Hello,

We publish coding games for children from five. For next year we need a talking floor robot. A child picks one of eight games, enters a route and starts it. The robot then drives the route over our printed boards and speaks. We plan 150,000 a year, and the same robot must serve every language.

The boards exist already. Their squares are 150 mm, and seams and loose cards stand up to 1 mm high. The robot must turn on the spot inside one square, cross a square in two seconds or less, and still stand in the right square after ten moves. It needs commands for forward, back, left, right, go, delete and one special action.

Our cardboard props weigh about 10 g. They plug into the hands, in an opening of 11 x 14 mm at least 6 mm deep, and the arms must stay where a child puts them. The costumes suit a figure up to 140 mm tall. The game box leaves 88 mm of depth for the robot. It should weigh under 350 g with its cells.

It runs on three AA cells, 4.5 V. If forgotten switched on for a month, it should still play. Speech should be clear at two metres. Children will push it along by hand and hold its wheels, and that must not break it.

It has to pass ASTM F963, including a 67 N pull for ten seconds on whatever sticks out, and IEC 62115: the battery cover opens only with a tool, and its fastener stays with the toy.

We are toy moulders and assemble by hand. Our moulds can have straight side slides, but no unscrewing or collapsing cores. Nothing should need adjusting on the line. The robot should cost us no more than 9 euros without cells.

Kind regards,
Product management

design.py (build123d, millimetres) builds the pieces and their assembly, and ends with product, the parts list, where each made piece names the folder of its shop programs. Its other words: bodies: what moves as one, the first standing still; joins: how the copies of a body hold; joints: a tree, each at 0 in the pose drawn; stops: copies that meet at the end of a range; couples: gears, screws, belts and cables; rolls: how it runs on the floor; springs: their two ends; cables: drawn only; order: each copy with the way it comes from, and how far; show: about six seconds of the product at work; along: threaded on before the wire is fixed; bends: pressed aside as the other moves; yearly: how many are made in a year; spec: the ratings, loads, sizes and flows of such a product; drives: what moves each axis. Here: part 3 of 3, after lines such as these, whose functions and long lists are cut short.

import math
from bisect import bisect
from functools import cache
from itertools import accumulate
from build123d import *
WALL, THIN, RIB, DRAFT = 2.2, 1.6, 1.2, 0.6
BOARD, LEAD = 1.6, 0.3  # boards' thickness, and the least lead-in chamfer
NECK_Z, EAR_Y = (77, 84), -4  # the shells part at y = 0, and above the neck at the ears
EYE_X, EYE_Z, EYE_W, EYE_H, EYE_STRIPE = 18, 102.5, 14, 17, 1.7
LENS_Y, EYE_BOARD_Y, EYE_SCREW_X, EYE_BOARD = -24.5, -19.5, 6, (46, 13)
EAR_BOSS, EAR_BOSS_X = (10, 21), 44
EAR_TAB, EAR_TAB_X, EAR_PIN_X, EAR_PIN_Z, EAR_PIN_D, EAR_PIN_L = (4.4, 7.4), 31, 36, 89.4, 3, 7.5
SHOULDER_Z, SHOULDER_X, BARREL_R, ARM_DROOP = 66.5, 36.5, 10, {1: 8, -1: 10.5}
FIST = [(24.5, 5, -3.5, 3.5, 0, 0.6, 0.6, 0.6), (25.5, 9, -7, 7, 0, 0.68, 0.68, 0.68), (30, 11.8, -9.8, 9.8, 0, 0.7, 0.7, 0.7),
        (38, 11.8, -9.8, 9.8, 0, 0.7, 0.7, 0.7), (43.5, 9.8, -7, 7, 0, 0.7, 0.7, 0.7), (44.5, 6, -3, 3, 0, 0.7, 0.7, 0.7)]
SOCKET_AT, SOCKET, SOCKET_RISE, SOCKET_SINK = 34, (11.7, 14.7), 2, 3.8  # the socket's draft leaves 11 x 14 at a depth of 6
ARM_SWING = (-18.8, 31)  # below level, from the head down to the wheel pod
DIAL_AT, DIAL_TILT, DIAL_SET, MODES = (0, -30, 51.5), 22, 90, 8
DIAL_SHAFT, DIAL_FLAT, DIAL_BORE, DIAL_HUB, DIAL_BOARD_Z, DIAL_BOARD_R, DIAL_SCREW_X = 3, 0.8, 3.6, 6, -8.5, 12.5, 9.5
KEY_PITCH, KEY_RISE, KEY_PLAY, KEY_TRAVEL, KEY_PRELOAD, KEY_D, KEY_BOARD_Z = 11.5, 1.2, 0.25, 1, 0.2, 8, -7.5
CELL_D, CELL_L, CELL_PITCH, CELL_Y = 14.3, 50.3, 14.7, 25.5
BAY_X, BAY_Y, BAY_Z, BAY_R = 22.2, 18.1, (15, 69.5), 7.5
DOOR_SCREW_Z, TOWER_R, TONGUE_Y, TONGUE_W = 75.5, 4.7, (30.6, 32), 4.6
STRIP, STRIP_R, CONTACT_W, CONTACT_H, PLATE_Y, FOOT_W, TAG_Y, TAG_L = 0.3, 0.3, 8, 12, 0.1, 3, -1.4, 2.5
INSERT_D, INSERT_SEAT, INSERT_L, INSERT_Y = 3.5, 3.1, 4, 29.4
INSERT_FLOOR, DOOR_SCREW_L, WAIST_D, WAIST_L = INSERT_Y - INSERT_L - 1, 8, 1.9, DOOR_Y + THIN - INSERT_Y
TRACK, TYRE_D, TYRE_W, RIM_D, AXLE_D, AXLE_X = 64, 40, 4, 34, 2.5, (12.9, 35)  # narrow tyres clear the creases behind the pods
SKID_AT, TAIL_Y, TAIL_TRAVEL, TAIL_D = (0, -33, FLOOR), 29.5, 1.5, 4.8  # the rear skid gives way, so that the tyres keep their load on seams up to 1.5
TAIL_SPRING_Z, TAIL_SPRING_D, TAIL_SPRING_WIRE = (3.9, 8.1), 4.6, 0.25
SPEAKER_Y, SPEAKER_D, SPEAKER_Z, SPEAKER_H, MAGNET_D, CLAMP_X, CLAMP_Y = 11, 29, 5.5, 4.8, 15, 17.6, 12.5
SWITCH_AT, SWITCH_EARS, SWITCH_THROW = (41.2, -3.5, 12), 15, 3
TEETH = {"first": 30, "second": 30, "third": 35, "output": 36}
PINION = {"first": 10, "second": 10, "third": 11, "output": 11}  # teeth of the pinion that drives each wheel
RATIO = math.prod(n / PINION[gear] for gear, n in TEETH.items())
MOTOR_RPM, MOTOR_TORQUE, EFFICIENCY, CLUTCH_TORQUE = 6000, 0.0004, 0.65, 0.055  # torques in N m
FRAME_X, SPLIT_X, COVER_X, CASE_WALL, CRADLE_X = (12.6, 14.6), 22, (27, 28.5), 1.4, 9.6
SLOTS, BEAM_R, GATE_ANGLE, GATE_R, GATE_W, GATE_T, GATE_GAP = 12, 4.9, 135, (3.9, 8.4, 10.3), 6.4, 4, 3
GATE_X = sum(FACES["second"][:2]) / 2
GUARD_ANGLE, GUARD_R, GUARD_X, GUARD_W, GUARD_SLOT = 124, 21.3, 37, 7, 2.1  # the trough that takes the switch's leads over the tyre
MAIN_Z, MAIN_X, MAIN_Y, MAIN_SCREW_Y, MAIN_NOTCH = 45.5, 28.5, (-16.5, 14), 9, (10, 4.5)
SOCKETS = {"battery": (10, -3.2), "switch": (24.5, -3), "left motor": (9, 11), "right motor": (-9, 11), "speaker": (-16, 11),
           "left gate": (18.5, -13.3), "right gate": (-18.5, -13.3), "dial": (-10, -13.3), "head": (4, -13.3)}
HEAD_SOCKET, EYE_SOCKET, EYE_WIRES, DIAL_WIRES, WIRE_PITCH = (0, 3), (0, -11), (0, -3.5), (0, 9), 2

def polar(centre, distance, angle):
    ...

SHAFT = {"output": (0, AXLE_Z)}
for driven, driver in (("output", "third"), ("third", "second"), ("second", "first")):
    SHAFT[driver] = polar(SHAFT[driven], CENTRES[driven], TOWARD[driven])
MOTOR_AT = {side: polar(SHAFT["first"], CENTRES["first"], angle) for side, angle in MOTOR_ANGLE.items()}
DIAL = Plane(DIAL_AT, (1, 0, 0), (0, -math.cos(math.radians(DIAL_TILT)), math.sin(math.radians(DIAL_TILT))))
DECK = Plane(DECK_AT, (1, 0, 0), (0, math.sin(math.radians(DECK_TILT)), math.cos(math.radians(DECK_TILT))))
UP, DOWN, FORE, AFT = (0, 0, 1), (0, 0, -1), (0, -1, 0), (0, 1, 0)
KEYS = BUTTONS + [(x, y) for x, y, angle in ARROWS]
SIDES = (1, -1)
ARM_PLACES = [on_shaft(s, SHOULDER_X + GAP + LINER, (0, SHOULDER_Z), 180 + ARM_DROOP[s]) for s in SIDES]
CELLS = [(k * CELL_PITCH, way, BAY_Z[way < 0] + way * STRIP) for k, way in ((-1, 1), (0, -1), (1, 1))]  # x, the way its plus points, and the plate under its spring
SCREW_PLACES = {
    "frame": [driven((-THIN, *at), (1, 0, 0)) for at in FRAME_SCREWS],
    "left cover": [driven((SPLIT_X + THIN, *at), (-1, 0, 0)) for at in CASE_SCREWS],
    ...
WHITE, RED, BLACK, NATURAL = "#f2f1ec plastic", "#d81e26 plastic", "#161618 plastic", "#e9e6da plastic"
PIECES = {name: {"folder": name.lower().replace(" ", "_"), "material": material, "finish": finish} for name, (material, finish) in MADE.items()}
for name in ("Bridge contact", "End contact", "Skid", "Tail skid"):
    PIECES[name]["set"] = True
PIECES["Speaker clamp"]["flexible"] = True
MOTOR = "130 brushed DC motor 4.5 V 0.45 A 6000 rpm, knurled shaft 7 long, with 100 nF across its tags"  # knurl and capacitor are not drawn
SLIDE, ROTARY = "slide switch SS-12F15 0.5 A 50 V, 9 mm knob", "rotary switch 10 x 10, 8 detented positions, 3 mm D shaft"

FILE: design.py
PIECES |= {"Motor": {"bought": MOTOR, "material": "steel", "finish": "zinc steel", "grams": 11},
           "Motor rotor": {"bought": MOTOR, "material": "steel", "finish": "steel", "grams": 6},
           "Power switch": {"bought": SLIDE, "material": "steel", "finish": "nickel", "grams": 1},
           "Switch slider": {"bought": SLIDE, "material": "acetal (POM)", "finish": BLACK, "grams": 0.2},
           "Mode switch": {"bought": ROTARY, "material": "PA6", "finish": BLACK, "grams": 1},
           "Mode shaft": {"bought": ROTARY, "material": "acetal (POM)", "finish": NATURAL, "grams": 0.3},
           "Optical gate": {"bought": "slotted photo interrupter, 3 mm gap, 3.3 V 5 mA, with leads", "material": "PC", "finish": BLACK, "grams": 0.4},
           "Speaker": {"bought": "speaker 29 mm 8 ohm 0.5 W", "material": "steel", "finish": "zinc steel", "grams": 6},
           "Carbon pill": {"bought": "conductive carbon pill 3 x 0.5 for key mats", "material": "silicone", "finish": "black rubber", "grams": 0.005},
           "Cell": {"bought": "CELL AA", "grams": 23}, "Gear pin": {"bought": "ISO2338 1.5x10"}, "Friction ring": {"bought": "ORING 10x1.5"},
           "Door screw": {"bought": "captive pan head screw M2.5 x 8, waisted to 1.9, cross recess", "material": "steel", "finish": "zinc steel",
                          "threads": [{"male": True, "d": 2.5, "pitch": 0.45, "from": [0, 0, -WAIST_L], "to": [0, 0, -DOOR_SCREW_L]}]},
           "Door insert": {"bought": "brass heat-set insert M2.5 x 4, knurl 3.5, for a 3.1 hole", "material": "brass C360", "finish": "brass",
                           "threads": [{"male": False, "d": 2.5, "pitch": 0.45, "from": [0, 0, 0], "to": [0, 0, -INSERT_L]}]},
           "Door washer": {"bought": "nylon retaining washer for M2.5 captive screws, 1.9 x 5 x 0.5", "material": "PA6", "finish": NATURAL, "flexible": True},
           "Axle clip": {"bought": "E-ring JIS B 2805 size 2, for shafts of 2.5 to 3.2", "material": "spring steel", "finish": "blackened steel", "flexible": True},
           "Dial screw": {"bought": "TAPPING 2.2x8"},
           "Small screw": {"bought": "TAPPING 2.2x6.5"}, "Shell screw": {"bought": "TAPPING 2.6x8"}, "Base screw": {"bought": "TAPPING 2.6x8"}}

SCREW_NUMBERS = [0, *accumulate(len(places) for places in SCREW_PLACES.values())]
SCREWS = {use: [f"Small screw-{k + 1}" for k in range(a, b)] for use, a, b in zip(SCREW_PLACES, SCREW_NUMBERS, SCREW_NUMBERS[1:])}
KEY_COPIES = dict(zip(("go key", "delete key", "action key", "forward key", "back key", "left key", "right key"),
                      [f"Round key-{k}" for k in (1, 2, 3)] + [f"Arrow key-{k}" for k in (1, 2, 3, 4)]))
PILLS, DIAL_OUT = [f"Carbon pill-{k + 1}" for k in range(len(KEYS))], list(DIAL.z_dir)
BODIES, JOINTS, JOINS, COUPLES, DRIVES, STOPS, GEAR_STEPS, ARM_GROUPS = {"body": ["Base-1"]}, [], [], [], [], [], [], []


def hinge(name, copies, at, axis, **more):
    BODIES[name] = copies
    JOINTS.append({"name": name, "type": "hinge", "on": "body", "moves": name, "at": list(at), "axis": list(axis), **more})


def put(copies, way=None, travel=30):
    return {"put": [copies] if isinstance(copies, str) else list(copies), **({"from": list(way), "travel": travel} if way else {})}


for n, (side, hand) in enumerate(zip(SIDES, ("left", "right")), 1):
    out, cross = (side, 0, 0), (1, 0, 0)
    # The output gear is loose on the axle and slips at the clutch's torque; it stands in the wheel's body
    # Clutch plate and wheel sit on cross knurls, which the axle's drawing leaves smooth
    hinge(f"{hand} wheel", [f"{piece}-{n}" for piece in ("Axle", "Wheel", "Tyre", "Clutch plate", "Clutch spring", "Axle clip", "Output gear")], (side * TRACK / 2, *SHAFT["output"]), cross)
    train = [("wheel", "Output gear", "output"), ("third gear", "Third gear", "third"), ("encoder gear", "Encoder gear", "second"),
             ("first gear", "First gear", "first"), ("rotor", "Motor pinion", None)]
    for (slow, slow_piece, gear), (fast, fast_piece, shaft) in zip(train, train[1:]):
        hinge(f"{hand} {fast}", [f"{fast_piece}-{n}"] + ([] if shaft else [f"Motor rotor-{n}"]), (side * SPLIT_X, *SHAFT.get(shaft, MOTOR_AT[side])), cross)
        COUPLES.append({"follows": f"{hand} {fast}", "drive": f"{hand} {slow}", "ratio": -TEETH[gear] / PINION[gear], "between": [f"{fast_piece}-{n}", f"{slow_piece}-{n}"]})
    DRIVES.append({"joint": f"{hand} wheel", "by": [f"Motor-{n}", f"Motor rotor-{n}"], "rated": round(MOTOR_TORQUE * RATIO * EFFICIENCY, 3), "peak": CLUTCH_TORQUE,
                   "speed": round(6 * MOTOR_RPM / RATIO)})
    swing = [round(angle - ARM_DROOP[side], 1) for angle in ARM_SWING]
    hinge(f"{hand} arm", [f"{piece}-{n}" for piece in ("Arm shell", "Arm liner", "Friction ring")], (side * SHOULDER_X, 0, SHOULDER_Z), cross,
          range=swing, holds_by=[f"Friction ring-{n}", "Front shell-1"])
    STOPS += [{"joint": f"{hand} arm", "at": at, "between": [f"Arm liner-{n}", "Front shell-1"]} for at in swing]
    # The tyre is stretched on, and the contacts' tags are folded over
    JOINS += [[f"Motor pinion-{n}", f"Motor rotor-{n}", "press"], [f"Clutch plate-{n}", f"Axle-{n}", "press"], [f"Wheel-{n}", f"Axle-{n}", "press"], [f"Tyre-{n}", f"Wheel-{n}", "press"],
              [f"Arm shell-{n}", f"Arm liner-{n}", "weld"], [f"Bridge contact-{n}", "Rear shell-1", "stake"], [f"End contact-{n}", "Rear shell-1", "stake"],
              [f"Axle clip-{n}", f"Axle-{n}", "snap"], *([f"Gear pin-{3 * n - k}", f"{hand.title()} frame-1", "press"] for k in range(3))]
    GEAR_STEPS += [put([f"Gear pin-{3 * n - k}" for k in range(3)], out), put(f"First gear-{n}", out), put([f"Encoder gear-{n}", f"Optical gate-{n}"], out),
                   put(f"Third gear-{n}", out),
                   {"group": f"{hand} axle", "steps": [put(f"Axle-{n}"), *(put(f"{piece}-{n}", (-side, 0, 0)) for piece in ("Clutch plate", "Output gear", "Clutch spring")),
                                                       put(f"Axle clip-{n}", FORE, 10)]}, put(f"@{hand} axle", out),
                   put(f"{hand.title()} cover-1", out), put(SCREWS[f"{hand} cover"], out),
                   {"group": f"{hand} wheel", "steps": [put(f"Wheel-{n}"), put(f"Tyre-{n}", out)]}, put(f"@{hand} wheel", out)]
    ARM_GROUPS += [{"group": f"{hand} arm", "steps": [put(f"Arm liner-{n}"), put(f"Arm shell-{n}", out), {"put": [f"Friction ring-{n}"], "in_place": "opened"}]},
                   {"put": [f"@{hand} arm"], "path": [[0, 12, 0], [side * 30, 0, 0]]}]

hinge("mode dial", ["Mode shaft-1", "Dial pointer-1", "Dial dome-1", "Dial hub-1"], DIAL_AT, DIAL_OUT, holds_by=["Mode shaft-1", "Mode switch-1"])
for name, copy, at in zip(KEY_COPIES, KEY_COPIES.values(), KEYS):
    BODIES[name] = [copy]
    JOINTS.append({"name": name, "type": "slide", "on": "body", "moves": name, "at": list(DECK.from_local_coords(at)), "axis": list(-DECK.z_dir), "range": [0, KEY_TRAVEL]})
    STOPS += [{"joint": name, "at": 0, "between": [copy, "Crown-1"]}, {"joint": name, "at": KEY_TRAVEL, "between": [copy, "Key mat-1"]}]
BODIES["power"] = ["Switch slider-1"]
JOINTS.append({"name": "power", "type": "slide", "on": "body", "moves": "power", "at": list(SWITCH_AT), "axis": list(AFT), "range": [0, SWITCH_THROW],
               "holds_by": ["Switch slider-1", "Power switch-1"]})
STOPS += [{"joint": "power", "at": at, "between": ["Switch slider-1", "Power switch-1"]} for at in (0, SWITCH_THROW)]
BODIES["tail skid"] = ["Tail skid-1"]
JOINTS.append({"name": "tail skid", "type": "slide", "on": "body", "moves": "tail skid", "at": [0, TAIL_Y, TAIL_SPRING_Z[0]], "axis": list(UP), "range": [0, TAIL_TRAVEL]})
STOPS += [{"joint": "tail skid", "at": at, "between": ["Tail skid-1", "Base-1"]} for at in (0, TAIL_TRAVEL)]
SPRINGS = [{"copy": "Tail spring-1", "from": ["tail skid", [0, TAIL_Y, TAIL_SPRING_Z[0]]], "to": ["body", [0, TAIL_Y, TAIL_SPRING_Z[1]]]}]
SPRING_PLATES = ["End contact-2", "Bridge contact-1", "Bridge contact-2"]
JOINS += [["Skid-1", "Base-1", "stake"], ["Crown-1", "Front shell-1", "snap"], ["Door washer-1", "Door screw-1", "snap"], ["Dial hub-1", "Dial dome-1", "weld"], ["Dial pointer-1", "Dial dome-1", "weld"],
          ["Mode switch-1", "Dial board-1", "solder"], ["Door insert-1", "Rear shell-1", "press"],
          *([f"Cell spring-{k}", plate, "solder"] for k, plate in enumerate(SPRING_PLATES, 1)), *([pill, "Key mat-1", "overmould"] for pill in PILLS)]

ORDER = [
    put("Base-1"), put("Skid-1", DOWN), put("Tail spring-1", DOWN), put("Tail skid-1", DOWN), put("Speaker-1", UP, 50), put("Speaker clamp-1", UP, 50),
    put(["Power switch-1", "Switch slider-1"], UP, 50), put(SCREWS["clamp"] + SCREWS["switch"], UP, 50),
    {"group": "gearbox", "steps": [put("Left frame-1"), put(["Motor-1", "Motor rotor-1"], (-1, 0, 0), 40), put(["Motor-2", "Motor rotor-2"], (-1, 0, 0), 40),
                                   put("Right frame-1", (-1, 0, 0)), put(SCREWS["frame"], (-1, 0, 0)),
                                   # Both pinions are pressed on while the frames are empty, so that an anvil can back each motor's tail
                                   put("Motor pinion-1", (1, 0, 0)), put("Motor pinion-2", (-1, 0, 0)), *GEAR_STEPS]},
    put("@gearbox", UP, 50), put(SCREWS["feet"], DOWN), put("Main board-1", UP), put(SCREWS["main board"], UP),
    {"group": "front", "steps": [
        put("Front shell-1"),
        {"group": "face", "steps": [put("Visor-1"), put("Eye lens-1", AFT), put("Light baffle-1", AFT), put("Eye board-1", AFT), put(SCREWS["eye board"], AFT)]}, put("@face", FORE, 40),
        put(SCREWS["visor"], AFT),
        {"group": "dial", "steps": [put("Dial plate-1"), put("Dial hub-1", -DIAL.z_dir), put("Dial dome-1", DIAL_OUT), put("Dial pointer-1", DIAL_OUT)]}, put("@dial", DIAL_OUT),
        {"group": "selector", "steps": [put("Dial board-1"), put(["Mode switch-1", "Mode shaft-1"], DIAL_OUT)]},
        put("@selector", -DIAL.z_dir), put(["Dial screw-1", "Dial screw-2"], -DIAL.z_dir)]},
    put("@front", UP, 70), put(["Base screw-1", "Base screw-2"], DOWN, 40),
    {"group": "keypad", "steps": [put("Crown-1"), *(put(copy, -DECK.z_dir) for copy in KEY_COPIES.values()),
                                  # The pills are cured on in the mat's mould
                                  {"group": "mat", "steps": [put("Key mat-1"), put(PILLS, -DECK.z_dir)]}, put("@mat", -DECK.z_dir),
                                  put("Key board-1", -DECK.z_dir), put(SCREWS["key board"], -DECK.z_dir)]},
    # Each stays put in the front shell: the ears grip their pins, the crown snaps in, and the arms' rings wedge in their seats
    put(["Left ear-1", "Right ear-1"], AFT, 50), put("@keypad", AFT, 60), *ARM_GROUPS,
    # The back goes on last, so that every lead is plugged in, or changed, from behind
    {"group": "back", "steps": [
        put("Rear shell-1"), put("Door insert-1", AFT), put("End contact-1", AFT),
        *(step for k, (plate, (x, way, z)) in enumerate(zip(SPRING_PLATES, CELLS), 1)
          for step in ({"group": f"contact {k}", "steps": [put(plate), put(f"Cell spring-{k}", (0, 0, way))]}, put(f"@contact {k}", AFT)))]},
    put("@back", AFT, 60), put([f"Shell screw-{k}" for k in (1, 2, 3, 4)], AFT, 60), put(["Base screw-3", "Base screw-4"], DOWN, 40),
    put([f"Cell-{k}" for k in (1, 2, 3)], AFT),
    # The door is hooked in by its tongues and swung shut; its screw is driven through the washer, which closes on the waist
    put("Door washer-1", AFT), {"put": ["Battery door-1"], "turn": {"at": [0, TONGUE_Y[0], BAY_Z[0] - THIN], "axis": [1, 0, 0], "angle": -4}, "path": [[0, 0, 2], [0, 30, 0]]},
    put("Door screw-1", AFT)]


def rounded(corners, radius):
    """Places and headings along a way whose corners are rounded."""
    runs = [(b - a).normalized() for a, b in zip(corners, corners[1:])]
    way = [(corners[0], runs[0])]
    for corner, before, after in zip(corners[1:], runs, runs[1:]):
        back = radius * math.tan(math.radians(before.get_angle(after) / 2))
        way += [(corner - before * back, before), (corner + after * back, after)]
    return [["body", list(at), list(heading)] for at, heading in way + [(corners[-1], runs[-1])]]


def loom(d, colours, *way):
    """Cores side by side, bent to three diameters. Each corner of the way comes with the step from one core to the next."""
    return [{"d": d, "finish": f"{colour} plastic", "through": rounded([Vector(at) + Vector(step) * (k - (len(colours) - 1) / 2) for at, step in way], 3 * d)}
            for k, colour in enumerate(colours)]


def plug(name, rise, step, corner_step=None, height=4.2):
    """The last corner and the end of a way that comes down into a socket of the main board."""
    top = Vector(*SOCKETS[name], MAIN_Z + BOARD + height)
    return [(top + Vector(UP) * rise, corner_step or step), (top, step)]


# Supply: three AA cells, 4.5 V, 1.3 A at most, through a 1.5 A resettable fuse and two MOSFETs against reversed cells.
# The 4.5 V rail feeds two bridges of four MOSFETs (one a motor, 0.45 A stalled) and the speaker's bridged amplifier (PAM8302A, 0.4 W, 0.35 A peak).
# The slide switch feeds the 3.3 V rail (MCP1700, 60 mA); without that rail, resistors hold the bridges and the amplifier off.
# The 3.3 V rail feeds the ATmega328P, the speech flash, the seven keys and the eyes (ten cores to the key board, two on to the eye board).
# Port pins feed both optical gates (PB0, 11 mA; read on PD3, PD4; three cores each) and the mode dial (PB6; read on ADC7; three cores),
# and wake the amplifier (PD2), so that an idle robot sleeps on under 10 microamperes until a key is pressed.
# The motors have no brake: the controller slows them by pulses and counts the overrun. Any key stops a run.
# The battery's and the eyes' leads have a loop, so that they can be plugged in before back and crown go on
# Plugs, and the dabs of hot glue that relieve soldered ends, are not drawn
ONE, BY_X, BY_Y, BACK_X, PAIR, TRIPLE = (0, 0, 0), (1.25, 0, 0), (0, 1.6, 0), (-1.25, 0, 0), ("red", "black"), ("red", "yellow", "black")
NEST_X, NEST_BACK = (1.25, 0, 1.25), (-1.25, 0, 1.25)  # steps at corners where the cores lie one inside the other
TAG_BACK, RISER_X = BAY_Y + TAG_Y - STRIP_R - STRIP, 2.2
PLUS, MINUS = ((SOCKETS["battery"][0] + s, SOCKETS["battery"][1]) for s in (1, -1))
PH_H = 8  # a mated JST PH plug
PH_TOP, TROUGH, IN_TROUGH = MAIN_Z + BOARD + PH_H, polar(SHAFT["output"], GUARD_R + 1.7, GUARD_ANGLE), (0, *polar((0, 0), 1.1, GUARD_ANGLE - 90))

CABLES = [
    *loom(1.1, ["red"], *((at, ONE) for at in [(CELL_PITCH, TAG_BACK, BAY_Z[1] - TAG_L), (14, 7, 70), (16, -9, 76), (*PLUS, 65), (*PLUS, PH_TOP)])),
    *loom(1.1, ["black"], *((at, ONE) for at in [(-CELL_PITCH, TAG_BACK, BAY_Z[0] + TAG_L), (-11, 13.6, 18), (0, 14.8, 26), (0, 14.8, 69), (10, 7, 74), (*MINUS, 63), (*MINUS, PH_TOP)])),
    *loom(1.1, ["red", "red"], ((SWITCH_AT[0], SWITCH_AT[1] - 1.5, SWITCH_AT[2] + 7.5), (0, 3, 0)), ((SWITCH_AT[0], -7, 28), BY_Y), ((40.3, *TROUGH), IN_TROUGH),
          ((31.3, *TROUGH), IN_TROUGH), ((31.1, *polar(TROUGH, 6.5, GUARD_ANGLE)), BY_Y), ((29, -8, PH_TOP + 5), (0, 2, 0)), *plug("switch", 5, (0, 2, 0), height=PH_H)),
    *loom(0.9, PAIR, ((-9.8, MOTOR_AT[1][0], 28.3), (0, 5, 0)), ((0, -24.8, 28.3), (-1.25, 2, 0)), ((1, -15, 28.3), BACK_X), ((RISER_X, 11, 42), BACK_X),
          ((RISER_X, 11, 54.8), NEST_BACK), *plug("left motor", 3.5, BY_X, NEST_X)),
    *loom(0.9, PAIR, ((9.8, MOTOR_AT[-1][0], 28.3), (0, 5, 0)), ((-RISER_X, -8.5, 28.4), (-1.25, 2, 0)), ((-RISER_X, 11, 42), BACK_X), ((-RISER_X, 11, 54.8), (-1.25, 0, -1.25)),
          *plug("right motor", 3.5, BY_X, (1.25, 0, -1.25))),
    *loom(0.9, PAIR, ((0, SPEAKER_Y - 9.5, SPEAKER_Z + 2.4), (6, 0, 0)), ((0, 3, 13), (3, 0, 0)), ((-RISER_X, 11, 21), BY_X), ((-RISER_X, 13.5, 57), NEST_X),
          *plug("speaker", 5.7, BACK_X, NEST_BACK)),
    *(core for s, hand in zip(SIDES, ("left", "right")) for core in loom(
        0.7, TRIPLE, *(((s * GATE_X, *polar(SHAFT["second"], r, GATE_ANGLE)), (0.9, 0, 0)) for r in (GATE_R[2], GATE_R[2] + 3.6)),
        ((s * GATE_X, -19, 54), BY_X), *plug(f"{hand} gate", 2.7, BY_X))),
    *loom(0.7, TRIPLE, *((DIAL.from_local_coords((*DIAL_WIRES, DIAL_BOARD_Z - BOARD - t)), (WIRE_PITCH, 0, 0)) for t in (0, 3.6)),
          ((-0.5, -13.8, 63), (1.25, 1, 0)), *plug("dial", 11.7, BY_X, (1.25, 1, 0))),
    *loom(0.7, ["black", "red"] + ["grey"] * 8, *plug("head", 1.5, BY_X)[::-1], ((3, -6, 66), (0.8, 0, 0)), ((2, 6, 78), (0.8, 0, 0)), ((0, -6, 90), (0.8, 0, 0)),
          *((DECK.from_local_coords((*HEAD_SOCKET, KEY_BOARD_Z - BOARD - t)), BY_X) for t in (9, 4.7))),
    *loom(0.7, PAIR, *((DECK.from_local_coords((*EYE_SOCKET, KEY_BOARD_Z - BOARD - t)), step) for t, step in ((4.7, BY_X), (7.7, NEST_X))),
          ((20, -12, 104), NEST_X), ((20, -12, 97), (1.25, 0, -1.25)),
          *(((EYE_WIRES[0], EYE_BOARD_Y + BOARD + t, EYE_Z + EYE_WIRES[1]), step) for t, step in ((4.5, (2, 0, -1.25)), (0, (WIRE_PITCH, 0, 0)))))]

product = {
    "name": "Super DOC talking coding robot",
    "yearly": 150000,
    "pieces": PIECES, "bodies": BODIES, "joins": JOINS, "joints": JOINTS, "stops": STOPS, "couples": COUPLES, "drives": DRIVES, "springs": SPRINGS,
    "bends": [["Key mat-1", copy] for copy in KEY_COPIES.values()],
    "rolls": {"along": list(FORE), "wheels": [["left wheel", "Tyre-1"], ["right wheel", "Tyre-2"]]},
    "cables": CABLES,
    "order": ORDER,
    "show": [{"move": {"mode dial": 45, "left arm": -20, "right arm": -20}, "seconds": 0.8}, {"move": {"forward key": KEY_TRAVEL}, "seconds": 0.3},
             {"move": {"forward key": 0, "go key": KEY_TRAVEL}, "seconds": 0.3},
             {"move": {"go key": 0}, "light": True, "seconds": 0.3}, {"move": {"roll": 150}, "seconds": 1.5}, {"move": {"left arm": 15, "right arm": 15}, "seconds": 0.6},
             {"move": {"roll": 0}, "seconds": 1.5}, {"move": {"left arm": 0, "right arm": 0}, "seconds": 0.5}],
    # The loads are the tension test of ASTM F963, ten seconds long, across a fist and on an ear
    "spec": {"loads": [{"on": "Arm shell-1", "newtons": 67, "way": [1, 0, 0], "at": list((ARM_PLACES[0] * Pos(SOCKET_AT, 0, FIST[2][3])).position)},
                       {"on": "Left ear-1", "newtons": 67, "way": [1, 0, 0], "at": [EAR_BOSS_X + 2.5, EAR_Y, EAR_PIN_Z]}],
             "volts": 4.5, "grams": 300}}
